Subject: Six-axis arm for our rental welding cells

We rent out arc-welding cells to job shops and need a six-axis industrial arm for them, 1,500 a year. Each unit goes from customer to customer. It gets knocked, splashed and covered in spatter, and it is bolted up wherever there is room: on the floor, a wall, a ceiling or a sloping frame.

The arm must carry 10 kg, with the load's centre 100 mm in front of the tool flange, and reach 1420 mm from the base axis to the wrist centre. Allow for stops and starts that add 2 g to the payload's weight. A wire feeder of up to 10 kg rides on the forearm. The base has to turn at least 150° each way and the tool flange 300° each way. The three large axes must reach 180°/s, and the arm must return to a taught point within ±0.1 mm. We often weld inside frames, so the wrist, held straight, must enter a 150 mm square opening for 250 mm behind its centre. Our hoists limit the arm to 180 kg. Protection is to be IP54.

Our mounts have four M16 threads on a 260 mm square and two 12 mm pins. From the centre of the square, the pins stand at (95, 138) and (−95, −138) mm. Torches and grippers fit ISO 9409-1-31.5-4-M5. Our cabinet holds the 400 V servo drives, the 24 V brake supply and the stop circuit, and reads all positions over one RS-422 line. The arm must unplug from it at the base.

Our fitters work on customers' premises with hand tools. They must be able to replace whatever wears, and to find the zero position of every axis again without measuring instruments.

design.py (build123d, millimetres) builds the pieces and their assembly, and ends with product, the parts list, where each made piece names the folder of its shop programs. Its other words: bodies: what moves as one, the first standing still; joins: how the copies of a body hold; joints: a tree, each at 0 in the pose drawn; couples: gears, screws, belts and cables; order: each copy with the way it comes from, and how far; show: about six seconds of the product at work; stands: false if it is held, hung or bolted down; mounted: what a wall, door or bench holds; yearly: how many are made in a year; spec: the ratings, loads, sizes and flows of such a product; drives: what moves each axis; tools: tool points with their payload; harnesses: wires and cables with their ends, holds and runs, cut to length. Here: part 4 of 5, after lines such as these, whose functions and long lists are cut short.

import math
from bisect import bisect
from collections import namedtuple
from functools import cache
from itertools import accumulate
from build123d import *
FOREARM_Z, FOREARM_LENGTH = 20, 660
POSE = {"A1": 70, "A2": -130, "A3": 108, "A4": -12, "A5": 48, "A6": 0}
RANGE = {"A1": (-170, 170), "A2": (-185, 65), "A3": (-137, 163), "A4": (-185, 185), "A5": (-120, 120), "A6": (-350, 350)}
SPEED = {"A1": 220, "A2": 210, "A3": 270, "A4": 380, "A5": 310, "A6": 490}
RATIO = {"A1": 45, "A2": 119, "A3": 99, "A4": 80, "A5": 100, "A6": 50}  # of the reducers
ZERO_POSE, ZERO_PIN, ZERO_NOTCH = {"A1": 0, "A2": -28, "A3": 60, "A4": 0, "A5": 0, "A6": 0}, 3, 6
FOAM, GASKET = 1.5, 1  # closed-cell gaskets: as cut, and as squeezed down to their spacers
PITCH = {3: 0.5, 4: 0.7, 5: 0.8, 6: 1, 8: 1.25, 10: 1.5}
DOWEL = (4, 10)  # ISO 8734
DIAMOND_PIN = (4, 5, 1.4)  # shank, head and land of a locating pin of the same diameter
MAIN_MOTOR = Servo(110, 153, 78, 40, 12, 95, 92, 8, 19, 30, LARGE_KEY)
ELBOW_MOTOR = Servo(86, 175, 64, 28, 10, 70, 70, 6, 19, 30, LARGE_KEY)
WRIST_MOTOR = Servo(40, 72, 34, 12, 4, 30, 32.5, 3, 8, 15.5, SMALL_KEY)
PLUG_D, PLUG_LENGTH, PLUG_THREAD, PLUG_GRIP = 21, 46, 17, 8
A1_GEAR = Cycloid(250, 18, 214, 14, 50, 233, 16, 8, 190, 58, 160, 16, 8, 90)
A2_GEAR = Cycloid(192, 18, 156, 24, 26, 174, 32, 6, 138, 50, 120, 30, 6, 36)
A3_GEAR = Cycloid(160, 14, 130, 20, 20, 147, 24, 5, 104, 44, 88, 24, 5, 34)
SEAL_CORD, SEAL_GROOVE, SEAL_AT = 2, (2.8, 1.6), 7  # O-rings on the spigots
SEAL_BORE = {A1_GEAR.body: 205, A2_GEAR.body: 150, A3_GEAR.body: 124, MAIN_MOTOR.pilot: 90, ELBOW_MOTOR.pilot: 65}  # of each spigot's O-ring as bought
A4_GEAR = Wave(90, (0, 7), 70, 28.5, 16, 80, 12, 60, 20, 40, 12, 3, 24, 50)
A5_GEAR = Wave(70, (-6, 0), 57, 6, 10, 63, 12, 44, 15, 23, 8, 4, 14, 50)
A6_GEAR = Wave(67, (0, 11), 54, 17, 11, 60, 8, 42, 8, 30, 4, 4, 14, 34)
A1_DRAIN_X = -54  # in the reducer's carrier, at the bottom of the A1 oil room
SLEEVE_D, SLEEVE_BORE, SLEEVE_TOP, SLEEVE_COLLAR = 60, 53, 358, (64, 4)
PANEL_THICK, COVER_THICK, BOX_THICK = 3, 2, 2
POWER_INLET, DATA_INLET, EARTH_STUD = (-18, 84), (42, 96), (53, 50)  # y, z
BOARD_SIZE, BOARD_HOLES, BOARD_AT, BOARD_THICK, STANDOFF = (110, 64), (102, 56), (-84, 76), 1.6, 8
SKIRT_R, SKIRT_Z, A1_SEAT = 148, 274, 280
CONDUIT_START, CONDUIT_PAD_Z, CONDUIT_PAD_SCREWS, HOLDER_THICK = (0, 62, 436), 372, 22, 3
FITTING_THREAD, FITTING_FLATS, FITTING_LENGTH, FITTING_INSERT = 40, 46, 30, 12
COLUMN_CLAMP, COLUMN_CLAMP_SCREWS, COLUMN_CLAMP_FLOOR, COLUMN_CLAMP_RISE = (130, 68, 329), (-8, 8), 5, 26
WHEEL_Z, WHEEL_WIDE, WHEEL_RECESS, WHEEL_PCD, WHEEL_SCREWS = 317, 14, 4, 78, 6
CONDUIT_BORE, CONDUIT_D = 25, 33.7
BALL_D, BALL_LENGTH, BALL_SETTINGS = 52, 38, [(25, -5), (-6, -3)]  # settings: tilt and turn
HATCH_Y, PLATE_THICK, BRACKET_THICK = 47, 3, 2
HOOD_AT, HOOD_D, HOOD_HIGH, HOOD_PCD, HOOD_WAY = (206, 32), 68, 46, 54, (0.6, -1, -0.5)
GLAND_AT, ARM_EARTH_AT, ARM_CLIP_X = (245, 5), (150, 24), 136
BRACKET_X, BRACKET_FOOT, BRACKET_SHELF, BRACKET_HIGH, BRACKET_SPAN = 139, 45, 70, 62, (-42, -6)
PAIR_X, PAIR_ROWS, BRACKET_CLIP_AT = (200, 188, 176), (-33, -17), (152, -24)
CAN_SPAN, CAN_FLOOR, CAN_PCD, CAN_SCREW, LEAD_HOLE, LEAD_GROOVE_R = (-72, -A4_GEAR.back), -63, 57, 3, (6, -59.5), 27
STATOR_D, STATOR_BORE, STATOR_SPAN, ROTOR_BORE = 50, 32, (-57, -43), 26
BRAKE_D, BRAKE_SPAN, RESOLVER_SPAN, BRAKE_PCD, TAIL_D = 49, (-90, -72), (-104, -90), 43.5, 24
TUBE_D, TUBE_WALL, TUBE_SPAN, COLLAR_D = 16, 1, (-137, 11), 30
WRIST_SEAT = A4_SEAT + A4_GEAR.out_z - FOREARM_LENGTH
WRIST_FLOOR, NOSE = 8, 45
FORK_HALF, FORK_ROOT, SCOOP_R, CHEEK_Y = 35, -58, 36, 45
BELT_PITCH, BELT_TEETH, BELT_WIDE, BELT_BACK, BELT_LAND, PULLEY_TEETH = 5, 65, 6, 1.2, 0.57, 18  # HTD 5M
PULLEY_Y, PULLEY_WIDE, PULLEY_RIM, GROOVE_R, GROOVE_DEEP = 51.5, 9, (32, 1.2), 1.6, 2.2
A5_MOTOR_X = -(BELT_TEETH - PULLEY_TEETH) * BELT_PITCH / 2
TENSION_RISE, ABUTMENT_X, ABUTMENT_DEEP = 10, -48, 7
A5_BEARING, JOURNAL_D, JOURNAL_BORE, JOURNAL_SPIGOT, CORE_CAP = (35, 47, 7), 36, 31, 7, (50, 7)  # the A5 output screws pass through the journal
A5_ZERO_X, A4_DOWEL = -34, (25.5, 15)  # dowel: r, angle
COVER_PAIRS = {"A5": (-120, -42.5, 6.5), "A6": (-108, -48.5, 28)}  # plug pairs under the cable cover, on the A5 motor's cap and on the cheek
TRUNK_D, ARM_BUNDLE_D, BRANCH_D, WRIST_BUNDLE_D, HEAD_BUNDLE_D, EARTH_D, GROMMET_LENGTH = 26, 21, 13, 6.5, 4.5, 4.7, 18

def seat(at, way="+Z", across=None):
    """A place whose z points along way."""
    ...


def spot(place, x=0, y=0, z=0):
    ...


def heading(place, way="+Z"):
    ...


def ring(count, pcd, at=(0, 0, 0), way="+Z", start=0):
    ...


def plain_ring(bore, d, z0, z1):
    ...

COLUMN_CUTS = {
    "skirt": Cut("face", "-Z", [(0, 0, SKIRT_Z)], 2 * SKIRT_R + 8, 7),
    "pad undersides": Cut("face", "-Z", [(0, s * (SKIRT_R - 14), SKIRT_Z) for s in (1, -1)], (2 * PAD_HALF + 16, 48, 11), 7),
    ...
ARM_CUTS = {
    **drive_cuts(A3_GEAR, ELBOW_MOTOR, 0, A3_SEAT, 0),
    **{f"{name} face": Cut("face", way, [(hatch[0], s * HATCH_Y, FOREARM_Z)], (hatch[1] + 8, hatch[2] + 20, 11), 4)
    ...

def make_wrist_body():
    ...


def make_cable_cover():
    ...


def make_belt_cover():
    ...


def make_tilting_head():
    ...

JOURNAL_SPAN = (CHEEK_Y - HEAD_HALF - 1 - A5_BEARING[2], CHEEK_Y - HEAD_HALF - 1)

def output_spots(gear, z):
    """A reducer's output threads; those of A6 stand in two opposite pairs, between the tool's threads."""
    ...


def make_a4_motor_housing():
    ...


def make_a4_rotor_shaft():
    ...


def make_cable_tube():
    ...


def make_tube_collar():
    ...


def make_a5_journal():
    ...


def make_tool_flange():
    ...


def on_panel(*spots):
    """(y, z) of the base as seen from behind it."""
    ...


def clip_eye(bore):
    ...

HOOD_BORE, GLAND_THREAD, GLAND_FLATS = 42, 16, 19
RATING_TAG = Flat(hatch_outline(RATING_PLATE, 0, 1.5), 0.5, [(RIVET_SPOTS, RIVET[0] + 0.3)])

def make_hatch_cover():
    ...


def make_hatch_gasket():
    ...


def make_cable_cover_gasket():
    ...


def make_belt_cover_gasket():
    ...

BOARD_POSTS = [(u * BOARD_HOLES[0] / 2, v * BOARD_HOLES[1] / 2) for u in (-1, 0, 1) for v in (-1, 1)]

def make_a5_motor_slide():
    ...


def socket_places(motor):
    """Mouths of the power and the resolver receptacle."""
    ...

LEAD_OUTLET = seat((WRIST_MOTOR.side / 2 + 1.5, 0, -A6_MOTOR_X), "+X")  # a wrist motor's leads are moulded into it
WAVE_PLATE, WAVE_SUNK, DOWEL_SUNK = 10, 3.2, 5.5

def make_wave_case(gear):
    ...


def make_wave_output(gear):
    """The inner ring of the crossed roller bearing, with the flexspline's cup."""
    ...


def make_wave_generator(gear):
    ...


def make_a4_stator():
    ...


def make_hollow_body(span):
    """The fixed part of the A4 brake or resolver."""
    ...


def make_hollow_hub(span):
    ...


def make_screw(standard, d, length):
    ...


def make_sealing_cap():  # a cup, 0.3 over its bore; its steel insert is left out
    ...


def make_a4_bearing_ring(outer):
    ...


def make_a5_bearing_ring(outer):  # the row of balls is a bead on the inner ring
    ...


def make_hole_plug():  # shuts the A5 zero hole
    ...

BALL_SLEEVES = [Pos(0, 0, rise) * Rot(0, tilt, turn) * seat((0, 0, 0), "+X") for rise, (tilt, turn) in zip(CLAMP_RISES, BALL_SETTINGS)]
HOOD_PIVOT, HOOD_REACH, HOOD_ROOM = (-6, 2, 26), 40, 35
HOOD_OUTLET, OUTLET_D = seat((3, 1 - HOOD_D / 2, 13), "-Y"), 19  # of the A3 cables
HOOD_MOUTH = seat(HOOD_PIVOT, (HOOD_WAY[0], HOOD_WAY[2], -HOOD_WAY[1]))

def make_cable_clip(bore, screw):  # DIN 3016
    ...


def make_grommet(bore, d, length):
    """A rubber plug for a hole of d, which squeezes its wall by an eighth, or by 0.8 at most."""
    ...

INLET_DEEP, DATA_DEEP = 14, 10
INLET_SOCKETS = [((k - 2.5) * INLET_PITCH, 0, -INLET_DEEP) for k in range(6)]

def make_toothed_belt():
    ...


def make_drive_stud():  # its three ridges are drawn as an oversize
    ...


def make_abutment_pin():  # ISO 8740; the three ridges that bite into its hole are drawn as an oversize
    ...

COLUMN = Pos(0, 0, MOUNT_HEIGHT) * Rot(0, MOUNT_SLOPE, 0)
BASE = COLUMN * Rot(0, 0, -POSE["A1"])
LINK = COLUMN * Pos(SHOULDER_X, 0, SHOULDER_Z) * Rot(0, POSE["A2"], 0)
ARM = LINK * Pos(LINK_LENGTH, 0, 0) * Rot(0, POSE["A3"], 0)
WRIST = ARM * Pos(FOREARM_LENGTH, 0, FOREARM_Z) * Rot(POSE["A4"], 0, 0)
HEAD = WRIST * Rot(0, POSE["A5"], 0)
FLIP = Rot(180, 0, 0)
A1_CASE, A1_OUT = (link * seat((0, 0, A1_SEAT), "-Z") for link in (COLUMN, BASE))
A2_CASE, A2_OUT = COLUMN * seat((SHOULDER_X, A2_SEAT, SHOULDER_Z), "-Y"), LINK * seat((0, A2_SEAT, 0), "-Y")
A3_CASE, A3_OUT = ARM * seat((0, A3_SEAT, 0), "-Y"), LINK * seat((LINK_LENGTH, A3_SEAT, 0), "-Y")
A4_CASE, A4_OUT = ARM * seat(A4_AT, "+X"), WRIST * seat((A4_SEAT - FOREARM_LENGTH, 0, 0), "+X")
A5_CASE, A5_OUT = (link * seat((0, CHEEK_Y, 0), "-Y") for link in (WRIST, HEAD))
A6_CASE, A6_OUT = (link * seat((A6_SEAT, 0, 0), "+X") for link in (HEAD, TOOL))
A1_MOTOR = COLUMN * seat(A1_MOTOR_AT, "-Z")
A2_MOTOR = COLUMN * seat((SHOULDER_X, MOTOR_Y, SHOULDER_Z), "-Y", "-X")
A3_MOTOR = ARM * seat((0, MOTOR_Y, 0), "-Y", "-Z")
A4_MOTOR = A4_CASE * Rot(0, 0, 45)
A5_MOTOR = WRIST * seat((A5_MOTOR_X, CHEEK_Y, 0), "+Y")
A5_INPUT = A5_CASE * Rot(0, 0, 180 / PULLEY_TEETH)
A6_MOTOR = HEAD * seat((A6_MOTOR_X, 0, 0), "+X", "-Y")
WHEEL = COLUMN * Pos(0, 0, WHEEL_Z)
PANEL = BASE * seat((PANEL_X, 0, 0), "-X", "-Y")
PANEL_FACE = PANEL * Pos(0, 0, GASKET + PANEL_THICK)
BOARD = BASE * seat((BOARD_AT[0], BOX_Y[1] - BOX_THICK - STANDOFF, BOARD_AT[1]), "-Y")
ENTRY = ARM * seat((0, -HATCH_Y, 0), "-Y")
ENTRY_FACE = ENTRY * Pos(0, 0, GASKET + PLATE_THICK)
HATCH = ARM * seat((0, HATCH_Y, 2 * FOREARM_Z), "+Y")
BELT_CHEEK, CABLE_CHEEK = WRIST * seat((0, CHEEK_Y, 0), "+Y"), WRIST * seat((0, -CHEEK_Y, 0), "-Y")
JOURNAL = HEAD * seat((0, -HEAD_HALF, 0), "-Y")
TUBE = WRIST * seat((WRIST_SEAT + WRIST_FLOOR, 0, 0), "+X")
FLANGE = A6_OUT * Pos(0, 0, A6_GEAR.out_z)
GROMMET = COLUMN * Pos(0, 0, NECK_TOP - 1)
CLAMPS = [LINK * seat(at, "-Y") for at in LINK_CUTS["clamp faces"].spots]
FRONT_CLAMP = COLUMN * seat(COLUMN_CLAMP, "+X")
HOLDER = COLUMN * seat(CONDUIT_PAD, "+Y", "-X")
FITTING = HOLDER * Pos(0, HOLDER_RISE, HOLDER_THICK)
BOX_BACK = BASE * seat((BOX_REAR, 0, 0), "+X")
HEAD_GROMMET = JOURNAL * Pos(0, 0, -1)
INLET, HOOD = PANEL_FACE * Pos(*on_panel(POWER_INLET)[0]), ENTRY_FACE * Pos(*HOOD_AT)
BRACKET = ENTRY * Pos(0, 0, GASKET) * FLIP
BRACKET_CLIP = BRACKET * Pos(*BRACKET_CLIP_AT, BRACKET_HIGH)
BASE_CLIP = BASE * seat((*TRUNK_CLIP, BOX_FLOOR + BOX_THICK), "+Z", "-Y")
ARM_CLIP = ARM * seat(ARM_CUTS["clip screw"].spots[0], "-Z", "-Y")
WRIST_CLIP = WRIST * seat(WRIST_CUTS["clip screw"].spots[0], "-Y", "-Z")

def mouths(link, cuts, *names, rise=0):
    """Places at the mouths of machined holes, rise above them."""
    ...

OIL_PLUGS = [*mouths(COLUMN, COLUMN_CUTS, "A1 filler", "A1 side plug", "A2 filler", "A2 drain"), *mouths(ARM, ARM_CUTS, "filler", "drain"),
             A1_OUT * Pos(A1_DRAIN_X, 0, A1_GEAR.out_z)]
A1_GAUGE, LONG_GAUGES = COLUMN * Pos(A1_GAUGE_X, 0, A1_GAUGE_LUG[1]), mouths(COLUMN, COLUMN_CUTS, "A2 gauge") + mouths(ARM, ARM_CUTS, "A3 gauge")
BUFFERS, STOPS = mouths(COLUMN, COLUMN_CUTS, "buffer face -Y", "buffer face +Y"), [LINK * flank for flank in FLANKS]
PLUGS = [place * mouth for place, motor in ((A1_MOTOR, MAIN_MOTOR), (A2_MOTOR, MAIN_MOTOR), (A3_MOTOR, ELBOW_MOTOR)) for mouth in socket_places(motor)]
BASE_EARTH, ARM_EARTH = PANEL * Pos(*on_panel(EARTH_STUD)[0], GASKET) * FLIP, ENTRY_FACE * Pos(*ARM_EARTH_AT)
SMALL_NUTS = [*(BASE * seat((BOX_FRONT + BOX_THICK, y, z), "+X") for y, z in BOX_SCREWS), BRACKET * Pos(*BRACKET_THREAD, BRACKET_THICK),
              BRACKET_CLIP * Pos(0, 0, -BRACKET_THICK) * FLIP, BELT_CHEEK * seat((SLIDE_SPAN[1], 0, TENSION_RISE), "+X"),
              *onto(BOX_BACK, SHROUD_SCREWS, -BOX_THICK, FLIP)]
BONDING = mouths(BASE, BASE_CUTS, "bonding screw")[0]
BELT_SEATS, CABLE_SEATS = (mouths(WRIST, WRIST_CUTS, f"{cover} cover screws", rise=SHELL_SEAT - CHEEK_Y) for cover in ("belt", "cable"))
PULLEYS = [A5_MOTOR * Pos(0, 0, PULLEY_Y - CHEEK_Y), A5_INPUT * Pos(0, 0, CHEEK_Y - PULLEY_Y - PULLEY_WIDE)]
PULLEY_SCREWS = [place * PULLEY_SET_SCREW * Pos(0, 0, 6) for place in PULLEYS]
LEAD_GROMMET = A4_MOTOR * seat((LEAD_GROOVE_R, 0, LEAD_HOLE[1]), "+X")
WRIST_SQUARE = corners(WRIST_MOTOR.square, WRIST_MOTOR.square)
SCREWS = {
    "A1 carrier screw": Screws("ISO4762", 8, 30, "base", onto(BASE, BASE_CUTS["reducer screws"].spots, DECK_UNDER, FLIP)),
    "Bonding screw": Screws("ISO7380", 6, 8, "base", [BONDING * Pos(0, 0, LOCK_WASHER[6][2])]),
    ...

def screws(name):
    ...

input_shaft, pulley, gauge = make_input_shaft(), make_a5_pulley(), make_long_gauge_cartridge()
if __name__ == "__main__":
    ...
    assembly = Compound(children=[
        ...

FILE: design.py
        *[place * make_drive_stud() for place in mouths(ARM, ARM_CUTS, "rivet holes", rise=RATING_TAG.thick)],  # Drive stud
        HATCH * make_hatch_gasket(),  # Hatch gasket-1
        HATCH * Pos(0, 0, GASKET) * make_hatch_cover(),  # Hatch cover-1
        ARM_CLIP * make_cable_clip(BRANCH_D, 4),  # Arm clip-1
        A4_CASE * make_wave_case(A4_GEAR),  # A4 reducer case-1
        A4_OUT * make_wave_output(A4_GEAR),  # A4 reducer output-1
        A4_CASE * make_wave_generator(A4_GEAR),  # A4 reducer wave generator-1
        A5_CASE * make_wave_case(A5_GEAR),  # A5 reducer case-1
        A5_OUT * make_wave_output(A5_GEAR),  # A5 reducer output-1
        A5_INPUT * make_wave_generator(A5_GEAR),  # A5 reducer wave generator-1
        A6_CASE * make_wave_case(A6_GEAR),  # A6 reducer case-1
        A6_OUT * make_wave_output(A6_GEAR),  # A6 reducer output-1
        A6_MOTOR * Pos(0, 0, A6_GEAR.back) * make_wave_generator(A6_GEAR),  # A6 reducer wave generator-1
        A4_MOTOR * make_a4_motor_housing(),  # A4 motor housing-1
        LEAD_GROMMET * make_grommet(3.6, LEAD_HOLE[0], 3),  # Lead grommet-1
        A4_MOTOR * make_a4_rotor_shaft(),  # A4 rotor shaft-1
        A4_MOTOR * make_a4_stator(),  # A4 stator-1
        A4_MOTOR * plain_ring(ROTOR_BORE, STATOR_BORE - 1, *STATOR_SPAN),  # A4 rotor-1
        A4_MOTOR * Pos(0, 0, CAN_SPAN[0]) * make_a4_bearing_ring(True),  # A4 bearing outer ring-1
        A4_MOTOR * Pos(0, 0, CAN_SPAN[0]) * make_a4_bearing_ring(False),  # A4 bearing inner ring-1
        A4_MOTOR * make_hollow_body(BRAKE_SPAN),  # A4 brake-1
        A4_MOTOR * make_hollow_hub(BRAKE_SPAN),  # A4 brake hub-1
        A4_MOTOR * make_hollow_body(RESOLVER_SPAN),  # A4 resolver-1
        A4_MOTOR * make_hollow_hub(RESOLVER_SPAN),  # A4 resolver rotor-1
        WRIST * make_wrist_body(),  # Wrist body-1
        TUBE * Pos(0, 0, -WRIST_FLOOR) * make_tube_collar(),  # Tube collar-1
        TUBE * make_cable_tube(),  # Cable tube-1
        TUBE * Pos(0, 0, TUBE_SPAN[1]) * make_grommet(WRIST_BUNDLE_D, TUBE_D - 2 * TUBE_WALL, 10),  # Tube grommet-1
        TUBE * Pos(0, 0, TUBE_SPAN[0] - 1) * FLIP * make_grommet(10, TUBE_D - 2 * TUBE_WALL, 7),  # Tube bush-1
        WRIST * seat((FORK_ROOT - 14, 0, 0), "+X") * make_sealing_cap(),  # Sealing cap-1
        BELT_CHEEK * make_a5_motor_slide(),  # A5 motor slide-1
        BELT_CHEEK * Pos(ABUTMENT_X, 0, -ABUTMENT_DEEP) * make_abutment_pin(),  # Abutment pin-1
        *[place * pulley for place in PULLEYS],  # A5 pulley
        *[place * make_screw("ISO4026", 3, 6) for place in PULLEY_SCREWS],  # Pulley set screw
        BELT_CHEEK * Pos(A5_MOTOR_X, 0, PULLEY_Y - CHEEK_Y + (PULLEY_WIDE - BELT_WIDE) / 2) * make_toothed_belt(),  # Toothed belt-1
        BELT_CHEEK * make_belt_cover_gasket(),  # Belt cover gasket-1
        WRIST * make_belt_cover(),  # Belt cover-1
        CABLE_CHEEK * make_cable_cover_gasket(),  # Cable cover gasket-1
        WRIST * make_cable_cover(),  # Cable cover-1
        WRIST_CLIP * make_cable_clip(HEAD_BUNDLE_D, 4),  # Wrist clip-1
        CABLE_CHEEK * Pos(A5_ZERO_X, 0) * make_hole_plug(),  # Hole plug-1
        HEAD * make_tilting_head(),  # Tilting head-1
        JOURNAL * make_a5_journal(),  # A5 journal-1
        HEAD_GROMMET * make_grommet(HEAD_BUNDLE_D, JOURNAL_BORE, 6),  # Head grommet-1
        JOURNAL * Pos(0, 0, JOURNAL_SPAN[0]) * make_a5_bearing_ring(True),  # A5 bearing outer ring-1
        JOURNAL * Pos(0, 0, JOURNAL_SPAN[0]) * make_a5_bearing_ring(False),  # A5 bearing inner ring-1
        FLANGE * make_tool_flange(),  # Tool flange-1
        *screws("A1 carrier screw"),  # A1 carrier screw
        *screws("Bonding screw"),  # Bonding screw
        *screws("Base cover screw"),  # Base cover screw
        *screws("Floor screw"),  # Floor screw
        *screws("Connector plate screw"),  # Connector plate screw
        *screws("Inlet screw"),  # Inlet screw
        *screws("Box screw"),  # Box screw
        *screws("Shroud screw"),  # Shroud screw
        *screws("Base earth screw"),  # Base earth screw
        *screws("Board screw"),  # Board screw
        *screws("Base clip screw"),  # Base clip screw
        *screws("A1 case screw"),  # A1 case screw
        *screws("A1 wheel screw"),  # A1 wheel screw
        *screws("A1 pinion screw"),  # A1 pinion screw
        *screws("A1 motor screw"),  # A1 motor screw
        *screws("A2 case screw"),  # A2 case screw
        *screws("A2 shaft screw"),  # A2 shaft screw
        *screws("A2 motor screw"),  # A2 motor screw
        *screws("Column clamp screw"),  # Column clamp screw
        *screws("Holder screw"),  # Holder screw
        *screws("A2 hub screw"),  # A2 hub screw
        *screws("A3 hub screw"),  # A3 hub screw
        *screws("Stop screw"),  # Stop screw
        *screws("Link clamp screw"),  # Link clamp screw
        *screws("A3 case screw"),  # A3 case screw
        *screws("A3 shaft screw"),  # A3 shaft screw
        *screws("A3 motor screw"),  # A3 motor screw
        *screws("Entry plate screw"),  # Entry plate screw
        *screws("Hatch screw"),  # Hatch screw
        *screws("Conduit flange screw"),  # Conduit flange screw
        *screws("Bracket clip screw"),  # Bracket clip screw
        *screws("Arm earth screw"),  # Arm earth screw
        *screws("Arm clip screw"),  # Arm clip screw
        *screws("A4 case screw"),  # A4 case screw
        *screws("A4 set screw"),  # A4 set screw
        *screws("A4 motor screw"),  # A4 motor screw
        *screws("A4 brake screw"),  # A4 brake screw
        *screws("A4 output screw"),  # A4 output screw
        *screws("A5 case screw"),  # A5 case screw
        *screws("A5 motor screw"),  # A5 motor screw
        *screws("Slide lock screw"),  # Slide lock screw
        *screws("Tension screw"),  # Tension screw
        *screws("Wrist clip screw"),  # Wrist clip screw
        *screws("Belt cover screw"),  # Belt cover screw
        *screws("Cable cover screw"),  # Cable cover screw
        *screws("A5 output screw"),  # A5 output screw
        *screws("A6 case screw"),  # A6 case screw
        *screws("A6 motor screw"),  # A6 motor screw
        *screws("Tool flange screw"),  # Tool flange screw
    ])


# ================================================================ wiring
# The controller stands in a cabinet of its own, with drives, brake outputs and stop circuit; its cables end at the two inlets.
# Motor inlet, one module an axis: three phases at up to 400 V (A1, A2 4.5 A; A3 2.5 A; A4 to A6 0.6 A), earth, and 24 V for the brake (0.7 or 0.3 A).
# Data inlet: 24 V, 0.3 A and an RS-422 link for the converter board, which excites and reads the six resolvers.
# The cable set takes one motor cable and one screened feedback cable to each axis; those of the wrist part at plug pairs behind the hatch and under the cable cover.
# Feedback is four twisted pairs: excitation, sine, cosine and the winding's Pt1000. Its screens run through every plug to the earthed converter box, and part
# it from the motor lines. Motor and feedback plugs are of different families.
# The cabinet fuses every line, and trips a drive on its current or its winding's temperature.
MOTOR_CORES = {"U": "brown", "V": "black", "W": "grey", "PE": "green-yellow", "BRAKE+": "red", "BRAKE-": "blue"}
RESOLVER_CORES = {"EXC": "white", "GND": "brown", "SIN+": "green", "SIN-": "yellow", "COS+": "grey", "COS-": "pink", "TEMP+": "red", "TEMP-": "blue",
                  "SCREEN1": "black", "SCREEN2": "black"}
DATA_CORES = {"+24V": "red", "GND": "blue", "TX+": "green", "TX-": "yellow", "RX+": "grey", "RX-": "pink"}
PHASE_AMPS = {"A1": 4.5, "A2": 4.5, "A3": 2.5, "A4": 0.6, "A5": 0.6, "A6": 0.6}
MAIN_AXES, WRIST_AXES, HAND_AXES = list(POSE)[:3], list(POSE)[3:], list(POSE)[4:]
LINES = {"motor": MOTOR_CORES, "resolver": RESOLVER_CORES}
MAIN_PLUGS, PAIR_PLUGS = {"motor": "M17 9", "resolver": "M17 12"}, {"motor": "Micro-Fit 2x3", "resolver": "DF11 2x5"}
INLET_TAILS = {"motor": (165, 155, 150, 145, 145, 145), "resolver": (157, 143, 125, 150, 135, 115)}
HOOD_TAILS = {"motor": (118, 120, 123), "resolver": (122, 124, 130)}


def net(axis, core):
    return "GND" if core == "TEMP-" else "SCREEN" if "SCREEN" in core else core if core in ("PE", "EXC", "GND") else f"{axis}_{core}"


def amps(axis, core):
    return PHASE_AMPS[axis] if len(core) == 1 else (0.7 if axis in MAIN_AXES else 0.3) if "BRAKE" in core else 0 if net(axis, core) in ("PE", "SCREEN") else 0.04


def cores(axis, line, shift=0):
    return [[net(axis, core), str(pin), str(pin + shift), colour, amps(axis, core)] for pin, (core, colour) in enumerate(LINES[line].items(), 1)]


def end(on, by, place, out="+Z", row="+X", **more):
    return {"on": on, "by": by, "at": spot(place), "out": heading(place, out), "row": heading(place, row), **more}


def hold(by, place, along="+Z"):
    return {**({"by": by} if by else {}), "at": spot(place), "along": heading(place, along)}


def lead(link, *points):
    return [spot(link, *p) for p in points]


def pair_half(axis, line, way, **more):
    place = BRACKET * Pos(PAIR_X[WRIST_AXES.index(axis)], PAIR_ROWS[line == "resolver"], BRACKET_HIGH - BRACKET_THICK / 2)
    return end("Plug bracket-1", PAIR_PLUGS[line], place, way, "+Y", keyed=f"label {axis}", **more)


def wrist_half(axis, line):
    return pair_half(axis, line, "+Z", mates=f"Cable set.{axis} {line}", after="Entry plate screw-1", fitted_in_place=True)


def cover_half(axis, line, way, **more):
    x, y, z = COVER_PAIRS[axis]
    return end("Wrist motor case-1" if axis == "A5" else "Wrist body-1", PAIR_PLUGS[line], WRIST * Pos(x, y, z if line == "resolver" else -z), way, "+Z",
               keyed=f"label {axis}", after="Slide lock screw-1", **more)


def axis_cable(axis, line):
    kind, d = ("4x2x0.08 screened", 5) if line == "resolver" else ("6x0.75", 7.6) if axis in MAIN_AXES else ("6x0.34", 6)
    return {"kind": f"{kind} torsion robot cable", "d": d, "from": f"{axis} {line} inlet", "to": f"{axis} {line}", "cores": cores(axis, line)}


def fine_wires(rows, start, to):
    return [[name, f"{start}.{a}", f"{to}.{b}", f"AWG26 {colour} PTFE flex 600 V", load] for name, a, b, colour, load in rows]


def screened_pairs(rows, start, to):
    """A thin cable for each pair of rows; the last two rows are the contacts of their screens, two to each."""
    signals, screens = rows[:-2], rows[-2:]
    return [{"kind": "2x0.05 screened twisted PTFE torsion robot cable 600 V", "d": 1.6, "from": start, "to": to, "cores": list(cable)}
            for cable in zip(signals[::2], signals[1::2], 2 * screens)]


def hollow_outlet(span, turn):
    return A4_MOTOR * Rot(0, 0, turn) * Pos(BRAKE_D / 2, 0, sum(span) / 2)


# The cable set is threaded through the box's shroud and plugged on the bench. Over A1 its cables hang loose and greased in a rising coil, clear of the floor, so that each twists along its whole length.
CONDUIT = f"conduit {CONDUIT_BORE}"
# The conduit crosses A2 and A3 in loops that stand out along those axes, and swing round with the links. The twist of A3 runs on through the upper clamp to the lower one.
SHOULDER_FREE, ELBOW_FREE = 615, 950
SHOULDER_LOOP = [(165, -23, 316), (174, -114, 319), (174, -206, 331), (145, -255, 401), (107, -240, 479)]
ELBOW_LOOP = [(570, -229, -15), (584, -311, -75), (585, -338, -157), (536, -274, -223), (560, -167, -211)]
ALONG_LINK = [*lead(LINK, (260, -153, 30), (385, -153, 30)), *lead(CLAMPS[1] * BALL_SLEEVES[1], (0, 0, -BALL_LENGTH / 2), (0, 0, BALL_LENGTH / 2))]
CABLE_SET = {
    "name": "Cable set", "after": "Box screw-1",
    "ends": {
        **{f"{axis} motor inlet": end("Motor inlet-1", "Mini-Fit 2x3", INLET * Pos(at), "-Z", "+Y", keyed=f"label {axis}", fitted_in_place=True)
           for axis, at in zip(POSE, INLET_SOCKETS)},
        **{f"{axis} resolver inlet": {"board": "Converter board-1", "ref": f"J{axis[1]}", "keyed": f"label {axis}", "fitted_in_place": True} for axis in POSE},
        **{f"{axis} {line}": end(case, MAIN_PLUGS[line], PLUGS[2 * k + j] * Pos(0, 0, PLUG_LENGTH - PLUG_GRIP), drawn=f"Motor plug-{2 * k + j + 1}", keyed=f"{line} insert",
                                 after="Motor plug-6", fitted_in_place=True)
           for k, (axis, case) in enumerate(zip(MAIN_AXES, ("Main motor case-1", "Main motor case-2", "Elbow motor case-1"))) for j, line in enumerate(LINES)},
        **{f"{axis} {line}": pair_half(axis, line, "-Z", after="Plug bracket-1") for axis in WRIST_AXES for line in LINES},
        "base earth": end("Base earth screw-1", "ring M5", SCREWS["Base earth screw"].places[0], "-Y", "+Z"),
        "arm earth": end("Arm earth screw-1", "ring M4", SCREWS["Arm earth screw"].places[0], "-Y", "+Z", fitted_in_place=True),
    },
    "holds": {
        "base clip": hold("Base clip-1", BASE_CLIP * Pos(clip_eye(TRUNK_D)), "+Y"),
        "grommet": hold("Column grommet-1", GROMMET * Pos(0, 0, -GROMMET_LENGTH / 2)),
        "conduit start": hold("Conduit fitting-1", FITTING * Pos(0, 0, FITTING_LENGTH - 6)),
        "column clamp": hold("Column clamp-1", FRONT_CLAMP * Pos(0, 0, COLUMN_CLAMP_RISE), "-X"),
        "lower clamp": hold("Link clamp-1", CLAMPS[0] * BALL_SLEEVES[0]),
        "hood": hold("Conduit flange-1", HOOD * HOOD_MOUTH * Pos(0, 0, HOOD_REACH - 6), "-Z"),
        "arm clip": hold("Arm clip-1", ARM_CLIP * Pos(clip_eye(BRANCH_D)), "+Y"),
        "gland": hold("Cable gland-1", ENTRY_FACE * Pos(*GLAND_AT, 6)),
    },
    "runs": [
        *[[f"{axis} {line} inlet", length, "base clip"] for line in LINES for axis, length in zip(POSE, INLET_TAILS[line])],
        ["base earth", 195, *lead(BASE, (-160, 45, 74), (-110, -10, 52)), "base clip"],
        ["base clip", 610, *lead(BASE, (50, -42, 70), (88, 0, 110), (72, 54, 145), (18, 72, 160), (-22, 48, 165), (-18, 14, 180), (0, 0, 215), (0, 0, 300)), "grommet"],
        *[["grommet", 107, f"A1 {line}"] for line in LINES],
        ["grommet", 180, *lead(COLUMN, (10, 15, 425), (45, 58, 436)), "A2 motor"],
        ["grommet", 195, *lead(COLUMN, (8, 12, 435), (45, 58, 464)), "A2 resolver"],
        {"via": ["grommet", 125, "conduit start"], "cover": "ties"},
        {"via": ["conduit start", 330, *lead(COLUMN, (14, 155, 428), (75, 184, 386), (140, 145, 340)), "column clamp",
                 SHOULDER_FREE, *lead(COLUMN, *SHOULDER_LOOP), "lower clamp", ELBOW_FREE, *ALONG_LINK, *lead(LINK, *ELBOW_LOOP), "hood"], "cover": CONDUIT},
        {"via": ["hood", 187, *lead(ARM, (203, -66, 12), (207, -62, -6), (202, -52, -34), (175, -18, -46)), "arm clip"], "cover": "sleeve"},
        ["arm clip", 236, *lead(ARM, (92, 8, -64), (48, 34, -78), (0, 64, -68)), "A3 resolver"],
        ["arm clip", 202, *lead(ARM, (92, 14, -56), (50, 46, -62)), "A3 motor"],
        ["hood", 140, *lead(ARM, (212, -44, 22), (224, -25, 12), (240, -25, 5)), "gland", 156, *lead(ARM, (236, -85, -8), (205, -56, -10), (160, -54, -2)), "arm earth"],
        *[["hood", length, f"{axis} {line}"] for line in LINES for axis, length in zip(WRIST_AXES, HOOD_TAILS[line])],
    ],
    "wires": [["PE", "base earth.1", "arm earth.1", "6 mm2 green-yellow flex", 0]],
    "cables": [axis_cable(axis, line) for axis in POSE for line in LINES],
}
DATA_LEADS = {
    "name": "Data leads", "after": "Inlet screw-1",
    "ends": {"inlet": end("Data inlet-1", "lead", PANEL_FACE * Pos(*on_panel(DATA_INLET)[0], -DATA_DEEP), "-Z", pitch=1.6), "board": {"board": "Converter board-1", "ref": "J7"}},
    "runs": [{"via": ["inlet", 73, "board"], "cover": "twisted"}],
    "wires": [[core, f"inlet.{pin}", f"board.{pin}", f"AWG24 {colour}", 0.3 if pin < 3 else 0.03] for pin, (core, colour) in enumerate(DATA_CORES.items(), 1)],
}
A4_POWER, A4_FEEDBACK = cores("A4", "motor"), cores("A4", "resolver")
A4_LEADS = {
    "name": "A4 leads", "after": "A4 brake screw-1",
    "ends": {
        **{line: wrist_half("A4", line) for line in LINES},
        "stator": end("A4 stator-1", "lead", A4_MOTOR * Pos(STATOR_D / 2 - 2, 0, LEAD_HOLE[1]), "+X", "+Y", pitch=1),
        "brake": end("A4 brake-1", "solder", hollow_outlet(BRAKE_SPAN, -20), "+X", "+Y", pitch=1.2, fitted_in_place=True),
        "windings": end("A4 resolver-1", "solder", hollow_outlet(RESOLVER_SPAN, -65), "+X", "+Y", pitch=1, fitted_in_place=True),
    },
    "holds": {"fork": hold(None, ARM * seat((228, 30, 38), (-1, 0.3, 0)))},
    "runs": [{"via": ["stator", 65, *lead(A4_MOTOR, (30, 0, -66), (30, 0, -82)), "fork"], "cover": "sleeve"}, ["fork", 35, "motor"], {"via": ["fork", 45, "resolver"], "cover": "twisted"},
             ["brake", 85, *lead(ARM, (230, 33, 31)), "motor"], ["windings", 65, *lead(ARM, (222, 35, 16)), "resolver"]],
    "wires": [*fine_wires(A4_POWER[:4], "motor", "stator"), *fine_wires(cores("A4", "motor", -4)[4:], "motor", "brake"),
              *fine_wires(cores("A4", "resolver", -2)[6:8], "resolver", "stator")],
    "cables": screened_pairs(A4_FEEDBACK[:6] + A4_FEEDBACK[-2:], "resolver", "windings"),
}
# It is threaded through the loose cable tube on the bench, where the split grommet closes round it, and goes into the wrist with the tube.
WRIST_HARNESS = {
    "name": "Wrist harness", "after": "Tube bush-1",
    "ends": {
        **{f"{axis} {line}": wrist_half(axis, line) for axis in HAND_AXES for line in LINES},
        **{f"{axis} {line} pair": cover_half(axis, line, "-X", fitted_in_place=True) for axis in HAND_AXES for line in LINES},
    },
    "holds": {
        "bracket clip": hold("Bracket clip-1", BRACKET_CLIP * Pos(clip_eye(WRIST_BUNDLE_D)), "+Y") | {"after": "Entry plate screw-1"},
        "tube": hold("Tube grommet-1", TUBE * Pos(0, 0, TUBE_SPAN[1] - 5)),
        "fork": hold(None, WRIST * seat((-180, -14, 0), (1, -0.4, 0))),
    },
    "runs": [
        *[[f"{axis} {line}", length, *lead(ARM, (167, 28, 42)), "bracket clip"] for axis, lengths in (("A5", (65, 78)), ("A6", (55, 72))) for line, length in zip(LINES, lengths)],
        ["bracket clip", 251, *lead(ARM, (172, 15, -2), (198, 6, -4), (216, 0, 14), *[(x, 0, FOREARM_Z) for x in (240, 290, 340)]), "tube"],
        {"via": ["tube", 110, "fork"], "cover": "ties"},
        *[["fork", length, f"A5 {line} pair"] for line, length in zip(LINES, (66, 69))],
        *[["fork", length, *lead(WRIST, (-150, -33, side * 11), (-138, -49, side * 20)), f"A6 {line} pair"] for line, length, side in zip(LINES, (86, 90), (-1, 1))],
    ],
    "wires": [wire for axis in HAND_AXES for wire in fine_wires(cores(axis, "motor"), f"{axis} motor", f"{axis} motor pair")],
    "cables": [cable for axis in HAND_AXES for cable in screened_pairs(cores(axis, "resolver"), f"{axis} resolver", f"{axis} resolver pair")],
}


def motor_leads(axis, motor, after, holds, runs):
    """A wrist motor's own leads, which end in two plugs under the cable cover."""
    return {"name": f"{axis} leads", "after": after, "holds": holds, "runs": runs,
            "ends": {"outlet": end(f"Wrist motor case-{HAND_AXES.index(axis) + 1}", "lead", motor * LEAD_OUTLET, pitch=0.6),
                     **{line: cover_half(axis, line, "+X", mates=f"Wrist harness.{axis} {line} pair") for line in LINES}},
            "wires": fine_wires(cores(axis, "motor"), "motor", "outlet"), "cables": screened_pairs(cores(axis, "resolver", len(MOTOR_CORES)), "resolver", "outlet")}


A5_LEADS = motor_leads("A5", A5_MOTOR, "Slide lock screw-1", {}, [["outlet", 76, *lead(WRIST, (-86, -14, 0), (-93, -34, 0)), line] for line in LINES])
A6_LEADS = motor_leads("A6", A6_MOTOR, "A6 case screw-1",
                       {"grommet": hold("Head grommet-1", HEAD_GROMMET * Pos(0, 0, -4)), "clip": hold("Wrist clip-1", WRIST_CLIP * Pos(clip_eye(HEAD_BUNDLE_D)), "+Y")},
                       [["outlet", 7.5, "grommet", 110, *lead(WRIST, (1, -45, -2), (-2, -55, -12), (-18, -55, -18), (-42, -52, -3)), "clip"], ["clip", 56, "motor"], ["clip", 50, "resolver"]])
HARNESSES = [DATA_LEADS, CABLE_SET, A4_LEADS, WRIST_HARNESS, A5_LEADS, A6_LEADS]

# ================================================================ product
ORANGE, BLACK = "#f4731c paint", "#141414 paint"


def each(piece, count=None):
    return [f"{piece}-{k + 1}" for k in range(count or len(SCREWS[piece].places))]


def first(*pieces):
    return [f"{piece}-1" for piece in pieces]


def made(material, finish, *pieces):
    return {piece: {"folder": piece.lower().replace(" ", "_"), "material": material, "finish": finish} for piece in pieces}


def bought(name, material, finish, grams, threads=(), **more):
    return {"bought": name, "material": material, "finish": finish, "grams": grams, **({"threads": list(threads)} if threads else {}), **more}


def thread(spots, d, z0, z1, male=False, pitch=None):
    return [{"male": male, "d": d, "pitch": pitch or PITCH[d], "from": [x, y, z0], "to": [x, y, z1]} for x, y, *_ in spots]


def servo_pieces(size, motor, name, grams):
    large = motor is not WRIST_MOTOR
    sockets = [t for mouth in socket_places(motor) for t in thread([tuple(mouth.position)], PLUG_THREAD, mouth.position.Z, mouth.position.Z - PLUG_GRIP - 1, True, 1)]
    return {f"{size} motor case": bought(name, "aluminium", "#1c1c1c paint", round(0.24 * grams), sockets * large),
            f"{size} motor stator": bought(name, "steel", "copper", round(0.38 * grams)),
            f"{size} motor rotor": bought(name, "steel", "bright steel", round(0.2 * grams), thread([(0, 0)], 6, motor.shaft_l, motor.shaft_l - 16) * large),
            f"{size} motor brake": bought(name, "steel", "blackened steel", round(0.11 * grams)),
            f"{size} motor resolver": bought(name, "steel", "grey steel", round(0.04 * grams)),
            f"{size} motor bearing": bought(name, "bearing steel", "bright steel", round(0.015 * grams))}


def cycloid_pieces(axis, gear, kind, grams):
    name = f"{kind}, {RATIO[axis]} to 1, with main bearings and output seal"
    wheel = thread(ring(WHEEL_SCREWS, WHEEL_PCD), 5, A1_SEAT - WHEEL_Z - WHEEL_RECESS, A1_SEAT - WHEEL_Z - WHEEL_RECESS + 12)
    output, drain = thread(output_spots(gear, 0), gear.out_screw, gear.out_z, gear.out_z - 17), thread([(A1_DRAIN_X, 0)], 10, gear.out_z, gear.out_z - 11, pitch=1)
    return {f"{axis} reducer case": bought(name, "alloy steel", "grey steel" if gear is A1_GEAR else ORANGE, round(0.3 * grams)),
            f"{axis} reducer carrier": bought(name, "alloy steel", "grey steel", round(0.47 * grams), output + drain * (gear is A1_GEAR)),
            f"{axis} reducer eccentric": bought(name, "bearing steel", "bright steel", round((0.06 if gear is A1_GEAR else 0.028) * grams), wheel * (gear is A1_GEAR)),
            f"{axis} reducer disc": bought(name, "bearing steel", "blackened steel", round(0.08 * grams)),
            f"{axis} reducer bearing": bought(name, "bearing steel", "bright steel", round(0.012 * grams))}


def wave_pieces(axis, gear, kind, grams, threads=()):
    """grams: of case, output and wave generator."""
    name = f"strain wave reducer, {kind}, {RATIO[axis]} to 1, sealed, with crossed roller bearing"
    output = thread(output_spots(gear, 0), gear.out_screw, gear.out_z, gear.out_z - WAVE_PLATE + 1)
    return {f"{axis} reducer case": bought(name, "alloy steel", "bright steel", grams[0], threads),
            f"{axis} reducer output": bought(name, "bearing steel", "bright steel", grams[1], output),
            f"{axis} reducer wave generator": bought(name, "alloy steel", "bright steel", grams[2])}


FRAMELESS = "frameless servo motor kit 50, 0.42 N m, up to 6000 rpm, 400 V winding with Pt1000 and leads"
HOLLOW_BRAKE, HOLLOW_RESOLVER = "hollow spring-applied brake 0.6 N m, 24 V, bore 24, with solder lugs", "hollow resolver, bore 24, with solder pins"
PIECES = {
    **made("ductile iron", BLACK, "Base frame"),
    **made("ductile iron", ORANGE, "Rotating column", "Link arm"),
    **made("aluminium A356", ORANGE, "Arm housing", "Wrist body", "Tilting head"),
    **made("PC-ABS V0", "#f4731c plastic", "Belt cover", "Cable cover"),
    **made("case-hardening steel 16MnCr5", "bright steel", "A1 pinion", "A1 wheel", "Input shaft"),
    **made("steel C45", "bright steel", "Cable sleeve", "A4 rotor shaft"),
    **made("stainless steel 303", "stainless steel", "Tool flange", "Gauge cartridge", "Long gauge cartridge"),
    **made("stainless steel 304", "stainless steel", "Cable tube"),
    **made("aluminium 6061-T6", "aluminium", "A4 motor housing", "Tube collar", "A5 journal", "A5 pulley"),
    **made("aluminium 5052-H32", "aluminium", "Converter box", "Box end", "Entry plate", "Plug bracket", "Rating plate"),
    **made("aluminium 6063-T6", "aluminium", "Box shroud"),
    **made("aluminium 5052-H32", ORANGE, "Hatch cover"),
    **made("steel DC01", BLACK, "Base cover"),
    **made("steel DC01", "zinc steel", "Base floor", "Connector plate", "Conduit holder", "A5 motor slide"),
    **made("foam", "#1c1c1c foam", "Connector gasket", "Entry gasket", "Hatch gasket"),
    **made("foam", "#c85a14 foam", "Belt cover gasket", "Cable cover gasket"),
    **made("FR4", "green", "Converter board"),
    **servo_pieces("Main", MAIN_MOTOR, "AC servo motor 110, 400 V, 2 kW, 6.4 N m, up to 4500 rpm, with 24 V brake, resolver and Pt1000", 6800),
    **servo_pieces("Elbow", ELBOW_MOTOR, "AC servo motor 86, 400 V, 1 kW, 3.2 N m, up to 5000 rpm, with 24 V brake, resolver and Pt1000", 3900),
    **servo_pieces("Wrist", WRIST_MOTOR, "AC servo motor 40, 400 V, 100 W, 0.32 N m, up to 6000 rpm, with 24 V brake, resolver, Pt1000 and flexible leads", 550),
    **cycloid_pieces("A1", A1_GEAR, "hollow cycloidal reducer 250, 980 N m", 18000),
    **cycloid_pieces("A2", A2_GEAR, "cycloidal reducer 192, 800 N m", 10500),
    **cycloid_pieces("A3", A3_GEAR, "cycloidal reducer 160, 410 N m", 6000),
    **wave_pieces("A4", A4_GEAR, "hollow unit 20 with input spigot, 34 N m, 74 at most, tilting moment 187", (900, 240, 160),
                  thread(ring(4, CAN_PCD), CAN_SCREW, -A4_GEAR.back, 9 - A4_GEAR.back)),
    **wave_pieces("A5", A5_GEAR, "flat unit 20 with input shaft, 28 N m, 57 at most", (180, 135, 105)),
    **wave_pieces("A6", A6_GEAR, "flat unit 17, 11 N m, 23 at most", (325, 110, 45), thread(WRIST_SQUARE, 3, -A6_GEAR.back, 8 - A6_GEAR.back)),
    "A4 stator": bought(FRAMELESS, "steel", "copper", 110),
    "A4 rotor": bought(FRAMELESS, "steel", "bright steel", 25),
    "A4 brake": bought(HOLLOW_BRAKE, "steel", "blackened steel", 130),
    "A4 brake hub": bought(HOLLOW_BRAKE, "steel", "bright steel", 45),
    "A4 resolver": bought(HOLLOW_RESOLVER, "steel", "grey steel", 80),
    "A4 resolver rotor": bought(HOLLOW_RESOLVER, "steel", "copper", 35),
    **{f"A4 bearing {part} ring": {"bought": "BEARING 6805"} for part in ("outer", "inner")},
    **{f"A5 bearing {part} ring": bought("sealed ball bearing 6807, 35 x 47 x 7", "bearing steel", "bright steel", 15) for part in ("outer", "inner")},
    "Toothed belt": bought("timing belt round-tooth 5 mm, 6 wide, endless, 325 long, 65 teeth", "rubber", "black rubber", 7, flexible=True),
    "Large key": bought("parallel key DIN 6885 A 6 x 6 x 20", "steel", "bright steel", 7),
    "Small key": bought("parallel key DIN 6885 A 2 x 2 x 8", "steel", "bright steel", 0.3),
    "Sleeve seal": bought("shaft seal DIN 3760 A 60 x 80 x 8, FKM", "rubber FKM", "black rubber", 25),
    "Input seal": bought("shaft seal DIN 3760 A 35 x 52 x 7, FKM", "rubber FKM", "black rubber", 12),
    "Pinion seal": bought("shaft seal DIN 3760 A 58 x 72 x 8, FKM", "rubber FKM", "black rubber", 18),
    "Sealing ring": bought("sealing washer DIN 7603 A 6 x 10 x 1", "copper", "copper", 0.4),
    "Dowel": bought(f"hardened dowel pin ISO 8734 {DOWEL[0]} m6 x {DOWEL[1]}", "steel", "bright steel", 1),
    "Diamond pin": bought(f"hardened diamond locating pin, head {DOWEL[0]} g6, shank {DOWEL[0]} r6, {sum(DIAMOND_PIN[:2])} long", "steel", "bright steel", 0.8),
    "Drive stud": bought("round head grooved pin ISO 8746 2 x 5", "stainless steel", "stainless steel", 0.2),
    "Sealing cap": bought("end cap seal 50 x 7, NBR", "rubber NBR", "black rubber", 11),
    "Hole plug": bought(f"blanking plug for a {ZERO_PIN} mm hole", "rubber NBR", "black rubber", 0.1),

    **{f"{name} O-ring": {"bought": f"ORING {bore}x{SEAL_CORD}"} for name, bore in (
        ("A1", SEAL_BORE[A1_GEAR.body]), ("A2", SEAL_BORE[A2_GEAR.body]), ("A3", SEAL_BORE[A3_GEAR.body]), ("Sleeve", SLEEVE_D - 1),
        ("Main motor", SEAL_BORE[MAIN_MOTOR.pilot]), ("Elbow motor", SEAL_BORE[ELBOW_MOTOR.pilot]))},
    "Oil plug": bought("magnetic screw plug DIN 908 M10x1 with captive seal", "steel", ORANGE, 7, thread([(0, 0)], 10, 0, -8, True, 1)),
    "Stop buffer": bought("polyurethane stop buffer 20 x 12 with M6 stud", "TPU", "#f2ece4 plastic", 9, thread([(0, 0)], 6, 0, -7, True)),
    "Stop block": bought("polyurethane stop buffer 26 x 14 x 14, 95 Shore A, with moulded-in steel washer", "TPU", "#f2ece4 plastic", 6),
    "Motor plug": bought("M17 circular plug with keyed power or signal insert", "zinc", "nickel", 45, thread([(0, 0)], PLUG_THREAD, -PLUG_GRIP, 0, pitch=1)),
    "Motor inlet": bought("heavy-duty bulkhead connector with seal, six motor modules, 500 V 16 A", "aluminium", "grey paint", 260),
    "Data inlet": bought("M12 panel connector, 8 pins, with leads and seal, M16x1.5 thread", "brass", "nickel", 22, thread([(0, 0)], GLAND_THREAD, 0, -DATA_DEEP, True, 1.5)),
    "Link clamp": bought("conduit clamp NW25 with two ears and gripping ball sleeve", "PA6", "black plastic", 90),
    "Sliding link clamp": bought("conduit clamp NW25 with two ears and sliding ball sleeve", "PA6", "black plastic", 85),
    "Column clamp": bought("conduit clamp NW25", "PA6", "black plastic", 32),
    "Conduit fitting": bought("straight conduit fitting NW25, M40x1.5, with conduit seal", "PA6", "black plastic", 26,
                              thread([(0, 0)], FITTING_THREAD, 0, -HOLDER_THICK - 7, True, 1.5)),
    "Fitting nut": bought("hex lock nut M40x1.5, 46 across flats, 5 high", "brass", "nickel", 24, thread([(0, 0)], FITTING_THREAD, 5, 0, pitch=1.5)),
    "Conduit seal": bought("split multi-cable sealing grommet 35 x 21", "rubber NBR", "black rubber", 10),
    "Box grommet": bought("split multi-cable sealing grommet 34 x 26", "rubber NBR", "black rubber", 4),
    "Conduit flange": bought("angled conduit flange NW25 with seal, side outlet and M4 inserts", "PA6", "black plastic", 70, thread(ring(2, HOOD_PCD), 4, 0, 10)),
    "Cable gland": bought("cable gland M16x1.5", "PA6", "black plastic", 6, thread([(0, 0)], GLAND_THREAD, 0, -7, True, 1.5)),
    "Gland nut": bought("hex lock nut M16x1.5, 19 across flats, 3 high", "brass", "nickel", 2.9, thread([(0, 0)], GLAND_THREAD, 3, 0, pitch=1.5)),
    "Base clip": bought(f"rubber-lined P-clip {TRUNK_D} x 12", "steel", "zinc steel", 14),
    "Arm clip": bought(f"rubber-lined P-clip {BRANCH_D} x 12", "steel", "zinc steel", 7),
    "Bracket clip": bought(f"nylon P-clip {WRIST_BUNDLE_D} x 12", "PA6", "black plastic", 1),
    "Wrist clip": bought(f"nylon P-clip {HEAD_BUNDLE_D} x 12", "PA6", "black plastic", 1),
    "Column grommet": bought("split strain-relief grommet 64 x 26", "rubber NBR", "black rubber", 55),
    "Tube grommet": bought(f"split strain-relief grommet 14 x {WRIST_BUNDLE_D}", "rubber NBR", "black rubber", 2),
    "Head grommet": bought(f"split strain-relief grommet {JOURNAL_BORE} x {HEAD_BUNDLE_D}", "rubber NBR", "black rubber", 6),
    "Outlet grommet": bought("split sealing grommet 19 x 13", "rubber NBR", "black rubber", 1),
    "Tube bush": bought("rubber edge grommet 14 x 10", "rubber NBR", "black rubber", 0.7),
    "Lead grommet": bought("rubber grommet 6 x 3.6", "rubber FKM", "black rubber", 0.1),
    "Brush strip": bought("clip-on brush strip, polyamide", "PA6", "black plastic", 6),
    "Standoff": {"bought": f"STANDOFF M3x{STANDOFF + BOX_THICK}"},
    "Large clinch nut": {"bought": "CLINCH M5"},
    "Small clinch nut": {"bought": "CLINCH M4"},
    "Base earth lock washer": bought("serrated lock washer DIN 6798 A 5.3", "steel", "zinc steel", 0.3),
    "Arm earth lock washer": bought("serrated lock washer DIN 6798 A 4.3", "steel", "zinc steel", 0.15),
    "Bonding lock washer": bought("serrated lock washer DIN 6798 A 6.4", "steel", "zinc steel", 0.4),
    "Cover lock washer": bought("ribbed safety lock washer 4.3 x 7 x 0.5", "steel", "blackened steel", 0.1),
    "Slide clinch nut": {"bought": "CLINCH M3"},
    "Large spacer washer": {"bought": "ISO7089 M5"},
    "Small spacer washer": bought("shim washer DIN 988 4 x 8 x 1", "steel", "bright steel", 0.3),
    "Pulley set screw": {"bought": "ISO4026 M3x6"},
    "Abutment pin": bought("grooved pin ISO 8740 6 x 20", "steel", "bright steel", 4.4),
    **{name: {"bought": f"{s.standard} M{s.d}x{s.length}"} for name, s in SCREWS.items()},
}
for finish, names in (("#d85f14 paint", ("A2 case", "A2 hub", "A3 case", "A3 hub")),
                      ("zinc steel", ("Bonding", "A1 motor", "A2 motor", "A3 motor", "Entry plate", "Arm earth", "Belt cover", "Cable cover", "A6 case"))):
    for name in names:
        PIECES[f"{name} screw"]["finish"] = finish
for cartridge in ("Gauge cartridge", "Long gauge cartridge"):
    PIECES[cartridge]["threads"] = thread([(0, 0)], 8, -2, -8, True)
for casting, casting_cuts in (("Rotating column", COLUMN_CUTS), ("Arm housing", ARM_CUTS)):
    PIECES[casting]["threads"] = [{"male": False, "d": cut.size, "pitch": PITCH[cut.size], "from": cut.spots[0], "to": spot(seat(cut.spots[0], cut.way), z=-cut.depth)}
                                  for name, cut in casting_cuts.items() if name.endswith("gauge")]


def servo_body(size, k):
    return [*(f"{size} motor {part}-{k}" for part in ("case", "stator", "brake", "resolver")), f"{size} motor bearing-{2 * k - 1}", f"{size} motor bearing-{2 * k}"]


def cycloid_case(axis):
    return [f"{axis} reducer case-1", *each(f"{axis} reducer bearing", 2)]


def cycloid_output(axis):
    return [f"{axis} reducer carrier-1", *each(f"{axis} reducer disc", 2)]


BASE_SPACERS, ARM_SPACERS, COVER_WASHERS = each("Large spacer washer", 6), each("Small spacer washer", 8), each("Cover lock washer", len(BELT_SEATS + CABLE_SEATS))
BODIES = {
    "base": [*first("Base frame", "Cable sleeve"), *cycloid_output("A1")],
    "column": [*first("Rotating column", "Sleeve seal", "Column grommet", "Column clamp", "A1 O-ring", "A2 O-ring", "Input seal"), *cycloid_case("A1"), *cycloid_case("A2"),
               *servo_body("Main", 1), *servo_body("Main", 2), *each("Main motor O-ring", 2), *each("Motor plug", 4), *each("Oil plug", 4), *each("Stop buffer", 2),
               *first("Gauge cartridge", "Long gauge cartridge", "Pinion seal", "Conduit holder", "Conduit fitting", "Fitting nut", "Conduit seal")],
    "link arm": ["Link arm-1", *cycloid_output("A2"), *cycloid_output("A3"), *first("Link clamp", "Sliding link clamp"), *each("Stop block", len(STOPS))],
    "arm": [*first("Arm housing", "A3 O-ring", "Elbow motor O-ring", "Entry gasket", "Entry plate", "Conduit flange", "Cable gland", "Gland nut", "Rating plate", "Hatch gasket",
                   "Hatch cover", "Arm clip", "Plug bracket", "Bracket clip", "A4 reducer case", "A4 motor housing", "A4 stator", "A4 bearing outer ring", "A4 brake", "A4 resolver",
                   "Arm earth lock washer", "Outlet grommet", "Lead grommet"), "Input seal-2", *each("Small clinch nut", 4)[2:], *ARM_SPACERS,
            *cycloid_case("A3"), *servo_body("Elbow", 1), *each("Motor plug", 6)[4:], *each("Oil plug", 6)[4:], "Long gauge cartridge-2", *each("Drive stud", 2)],
    "wrist": [*first("Wrist body", "A4 reducer output", "Tube collar", "Cable tube", "Tube grommet", "Sealing cap", "A5 reducer case", "A5 motor slide", "Abutment pin", "Toothed belt",
                     "Belt cover gasket", "Belt cover", "Cable cover gasket", "Cable cover", "Wrist clip", "A5 bearing outer ring", "Tube bush", "Hole plug"), *servo_body("Wrist", 1),
              *each("Slide clinch nut", 4), "Small clinch nut-5", *COVER_WASHERS, "Dowel-1"],
    "head": [*first("Tilting head", "A5 reducer output", "A5 journal", "A5 bearing inner ring", "A6 reducer case", "Head grommet"), *servo_body("Wrist", 2)],
    "flange": first("Tool flange", "A6 reducer output", "Diamond pin"),
    "A1 input": first("A1 reducer eccentric", "A1 wheel"),
    "A1 rotor": first("Main motor rotor", "Large key", "A1 pinion", "Sealing ring"),
    "A2 rotor": ["Main motor rotor-2", "Large key-2", "Input shaft-1", "A2 reducer eccentric-1", "Sealing ring-2"],
    "A3 rotor": ["Elbow motor rotor-1", "Large key-3", "Input shaft-2", "A3 reducer eccentric-1", "Sealing ring-3"],
    "A4 rotor": first("A4 reducer wave generator", "A4 rotor shaft", "A4 rotor", "A4 bearing inner ring", "A4 brake hub", "A4 resolver rotor"),
    "A5 input": ["A5 reducer wave generator-1", "Small key-3", "A5 pulley-2", "Pulley set screw-2"],
    "A5 rotor": first("Wrist motor rotor", "Small key", "A5 pulley", "Pulley set screw"),
    "A6 rotor": ["Wrist motor rotor-2", "Small key-2", "A6 reducer wave generator-1"],
}
for screw_name, screw_set in SCREWS.items():
    BODIES[screw_set.body] += each(screw_name)


def hinge(name, on, moves, place, way="+Z"):
    travel = {"range": [end - POSE[name] for end in RANGE[name]]} if name in RANGE else {}
    return {"name": name, "type": "hinge", "on": on, "moves": moves, "at": spot(place), "axis": heading(place, way), **travel}


def geared(follows, axis, sign, part):
    output = "carrier" if part == "eccentric" else "output"
    return {"follows": follows, "drive": axis, "ratio": sign * RATIO[axis], "between": first(f"{axis} reducer {part}", f"{axis} reducer {output}"), "unit": True}


def drive(axis, fixed, moving, rated, peak):
    return {"joint": axis, "by": [fixed, moving], "rated": rated, "peak": peak, "speed": SPEED[axis], "brake": True}


def put(copies, place=None, way="+Z", travel=60):
    step = {"put": [copies] if isinstance(copies, str) else copies}
    return {**step, "from": heading(place, way), "travel": travel} if place else step


def tighten(name, travel=None):
    return put(each(name), SCREWS[name].places[0], travel=travel or SCREWS[name].length + 5)


def group(name, *steps):
    return {"group": name, "steps": list(steps)}


def servo_group(axis, size, k, place, key, shaft, screw):
    """A main-axis motor with its input shaft, built aside and then fitted."""
    return [group(f"{axis} motor", put([*servo_body(size, k), f"{size} motor rotor-{k}"]), put(f"{size} motor O-ring-{k}", place), put(f"Large key-{key}", place, "+X"),
                  put(shaft, place), put(f"Sealing ring-{key}", place), tighten(screw)), put(f"@{axis} motor", place, "-Z", 130), tighten(f"{axis} motor screw")]


def cycloid_group(axis, place, *more):
    return [group(f"{axis} reducer", put([*cycloid_case(axis), *cycloid_output(axis), f"{axis} reducer eccentric-1"]), put(f"{axis} O-ring-1", place, "-Z"), *more),
            put(f"@{axis} reducer", place, travel=110), tighten(f"{axis} case screw")]


def wave_unit(axis):
    return first(*(f"{axis} reducer {part}" for part in ("case", "output", "wave generator")))


def singly(piece, places, numbers):
    return [put(f"{piece}-{k}", places[k - 1], travel=12) for k in numbers]


ORDER = [
    put("Base frame-1"), put("Cable sleeve-1", BASE, travel=80), put("Bonding lock washer-1", BONDING), tighten("Bonding screw"),
    group("column", put("Rotating column-1"), put("Sleeve seal-1", COLUMN, "-Z", 120), put("Pinion seal-1", COLUMN), *singly("Stop buffer", BUFFERS, (1, 2)),
          *singly("Oil plug", OIL_PLUGS, (1, 2, 3, 4)), put("Gauge cartridge-1", A1_GAUGE, travel=12), *singly("Long gauge cartridge", LONG_GAUGES, (1,)),
          *cycloid_group("A1", A1_CASE, put("Sleeve O-ring-1", A1_CASE), *singly("Oil plug", OIL_PLUGS, (7,)), put("A1 wheel-1", WHEEL), tighten("A1 wheel screw"))),
    put("@column", COLUMN, travel=150), tighten("A1 carrier screw"), put("Column grommet-1", COLUMN, travel=180),
    *servo_group("A1", "Main", 1, A1_MOTOR, 1, "A1 pinion-1", "A1 pinion screw"),
    put("Input seal-1", A2_MOTOR, "-Z"), *cycloid_group("A2", A2_CASE), *servo_group("A2", "Main", 2, A2_MOTOR, 2, "Input shaft-1", "A2 shaft screw"),
    put("Column clamp-1", FRONT_CLAMP), tighten("Column clamp screw"),
    group("conduit holder", put("Conduit holder-1"), put("Conduit fitting-1", FITTING), put("Fitting nut-1", FITTING, "-Z"), put("Conduit seal-1", FITTING)),
    put("@conduit holder", HOLDER), tighten("Holder screw"),
    group("link arm", put("Link arm-1"), *singly("Stop block", STOPS, (1, 2, 3, 4)), *singly("Stop screw", STOPS, (1, 2, 3, 4)),
          put(first("Link clamp", "Sliding link clamp"), LINK, "-Y"), tighten("Link clamp screw")),
    put("@link arm", LINK, "-Y", 120), tighten("A2 hub screw"),
    group("arm", put("Arm housing-1"), put("Input seal-2", A3_MOTOR, "-Z"), *singly("Oil plug", OIL_PLUGS, (5, 6)), *singly("Long gauge cartridge", LONG_GAUGES, (2,)),
          *cycloid_group("A3", A3_CASE), *servo_group("A3", "Elbow", 1, A3_MOTOR, 3, "Input shaft-2", "A3 shaft screw"), put("Rating plate-1", ENTRY),
          put(each("Drive stud", 2), ENTRY), put("Arm clip-1", ARM_CLIP), tighten("Arm clip screw")),
    put("@arm", ARM, "+Y"), tighten("A3 hub screw"),
    group("A4 drive", put(wave_unit("A4")), put("A4 rotor shaft-1", A4_MOTOR, "-Z"), *singly("A4 set screw", SCREWS["A4 set screw"].places, (1, 2)),
          put("A4 rotor-1", A4_MOTOR, "-Z", 80), group("A4 motor", put("A4 motor housing-1"), put("A4 stator-1", A4_MOTOR), put("Lead grommet-1", LEAD_GROMMET)),
          put("@A4 motor", A4_MOTOR, "-Z", 90), tighten("A4 motor screw"),
          put(first("A4 bearing outer ring", "A4 bearing inner ring"), A4_MOTOR, "-Z"), put(first("A4 brake", "A4 brake hub"), A4_MOTOR, "-Z"),
          put(first("A4 resolver", "A4 resolver rotor"), A4_MOTOR, "-Z"), tighten("A4 brake screw")),
    put("@A4 drive", A4_CASE, travel=120), tighten("A4 case screw"), put("Dowel-1", A4_OUT),
    group("wrist body", put("Wrist body-1"), group("cable tube", put("Cable tube-1"), put("Tube collar-1", TUBE), put("Tube grommet-1", TUBE), put("Tube bush-1", TUBE, "-Z")),
          put("@cable tube", TUBE, "-Z"), put("Abutment pin-1", BELT_CHEEK)),
    put("@wrist body", TUBE, travel=150), tighten("A4 output screw", -WRIST_SEAT), put("Sealing cap-1", TUBE, travel=130),
    put("Tilting head-1", HEAD, "+X", 120), put(wave_unit("A5"), BELT_CHEEK), tighten("A5 case screw"), tighten("A5 output screw"),
    group("journal", put("A5 journal-1"), put(first("A5 bearing outer ring", "A5 bearing inner ring"), JOURNAL)), put("@journal", JOURNAL),
    group("A6 drive", put([*servo_body("Wrist", 2), "Wrist motor rotor-2"]), put("Small key-2", A6_MOTOR, "+X"), put(wave_unit("A6"), A6_MOTOR), tighten("A6 motor screw")),
    put("@A6 drive", A6_CASE, travel=120), tighten("A6 case screw"), put("Head grommet-1", JOURNAL),
    group("tool flange", put("Tool flange-1"), put("Diamond pin-1", FLANGE, "-Z")), put("@tool flange", FLANGE), tighten("Tool flange screw"),
    group("A5 motor", put([*servo_body("Wrist", 1), "Wrist motor rotor-1"]),
          group("slide", put("A5 motor slide-1"), put(each("Slide clinch nut", 4), BELT_CHEEK), *singly("Small clinch nut", SMALL_NUTS, (5,))), put("@slide", A5_MOTOR),
          tighten("A5 motor screw"), put("Small key-1", A5_MOTOR, "+X", 20), put("A5 pulley-1", A5_MOTOR), *singly("Pulley set screw", PULLEY_SCREWS, (1,))),
    put("Wrist clip-1", WRIST_CLIP), tighten("Wrist clip screw"), put("Hole plug-1", CABLE_CHEEK),
    put("@A5 motor", BELT_CHEEK, travel=100), put("Small key-3", A5_INPUT, "+X"), put("Toothed belt-1", BELT_CHEEK), put("A5 pulley-2", BELT_CHEEK),
    *singly("Pulley set screw", PULLEY_SCREWS, (2,)), tighten("Tension screw"), tighten("Slide lock screw"),
    group("interface", put("Converter box-1"), put(each("Standoff", len(BOARD_POSTS)), BASE, "+Y"), put("Large clinch nut-1", BASE, "-Z"),
          *singly("Small clinch nut", SMALL_NUTS, (1, 2, 6, 7)), put("Converter board-1", BOARD, travel=130), tighten("Board screw"),
          put("Base clip-1", BASE), tighten("Base clip screw"),
          group("connector plate", put("Connector plate-1"), put(["Large clinch nut-2", *first("Motor inlet", "Data inlet")], PANEL), tighten("Inlet screw"),
                put(["Gland nut-2", "Base earth lock washer-1"], BASE_EARTH), tighten("Base earth screw")), put("@connector plate", PANEL), tighten("Box screw"),
          put("Connector gasket-1", BOX_BACK, travel=200), put(BASE_SPACERS, BOX_BACK),
          group("shroud", put("Box shroud-1"), put("Box end-1", BOX_BACK)), put("@shroud", BOX_BACK, travel=200), tighten("Shroud screw"), put("Box grommet-1", BOX_BACK)),
    put("@interface", PANEL, travel=200), tighten("Connector plate screw"),
    *[{"put": [plug], "path": [tuple(12 * Vector(heading(place))), tuple(30 * Vector(heading(place, side)))]}
      for plug, place, side in zip(each("Motor plug", 6), PLUGS, ["+Y", "-Y"] * 3)],
    group("cable entry", put("Entry plate-1"), put(first("Conduit flange", "Cable gland"), ENTRY), put("Gland nut-1", ENTRY, "-Z"), put("Outlet grommet-1", HOOD * HOOD_OUTLET),
          group("plug bracket", put("Plug bracket-1"), *singly("Small clinch nut", SMALL_NUTS, (3, 4))), put("@plug bracket", BRACKET),
          tighten("Conduit flange screw"), put("Arm earth lock washer-1", ARM_EARTH), tighten("Arm earth screw"), put("Bracket clip-1", BRACKET), tighten("Bracket clip screw")),
    put("Entry gasket-1", ENTRY), put(ARM_SPACERS[:4], ENTRY), put("@cable entry", ENTRY, travel=90), tighten("Entry plate screw"),
    put("Hatch gasket-1", HATCH), put(ARM_SPACERS[4:], HATCH), put("Hatch cover-1", HATCH), tighten("Hatch screw"),
    put("Belt cover gasket-1", BELT_CHEEK), put("Belt cover-1", BELT_CHEEK), put(COVER_WASHERS[:len(BELT_SEATS)], BELT_CHEEK), tighten("Belt cover screw"),
    put("Cable cover gasket-1", CABLE_CHEEK), put("Cable cover-1", CABLE_CHEEK), put(COVER_WASHERS[len(BELT_SEATS):], CABLE_CHEEK), tighten("Cable cover screw"),
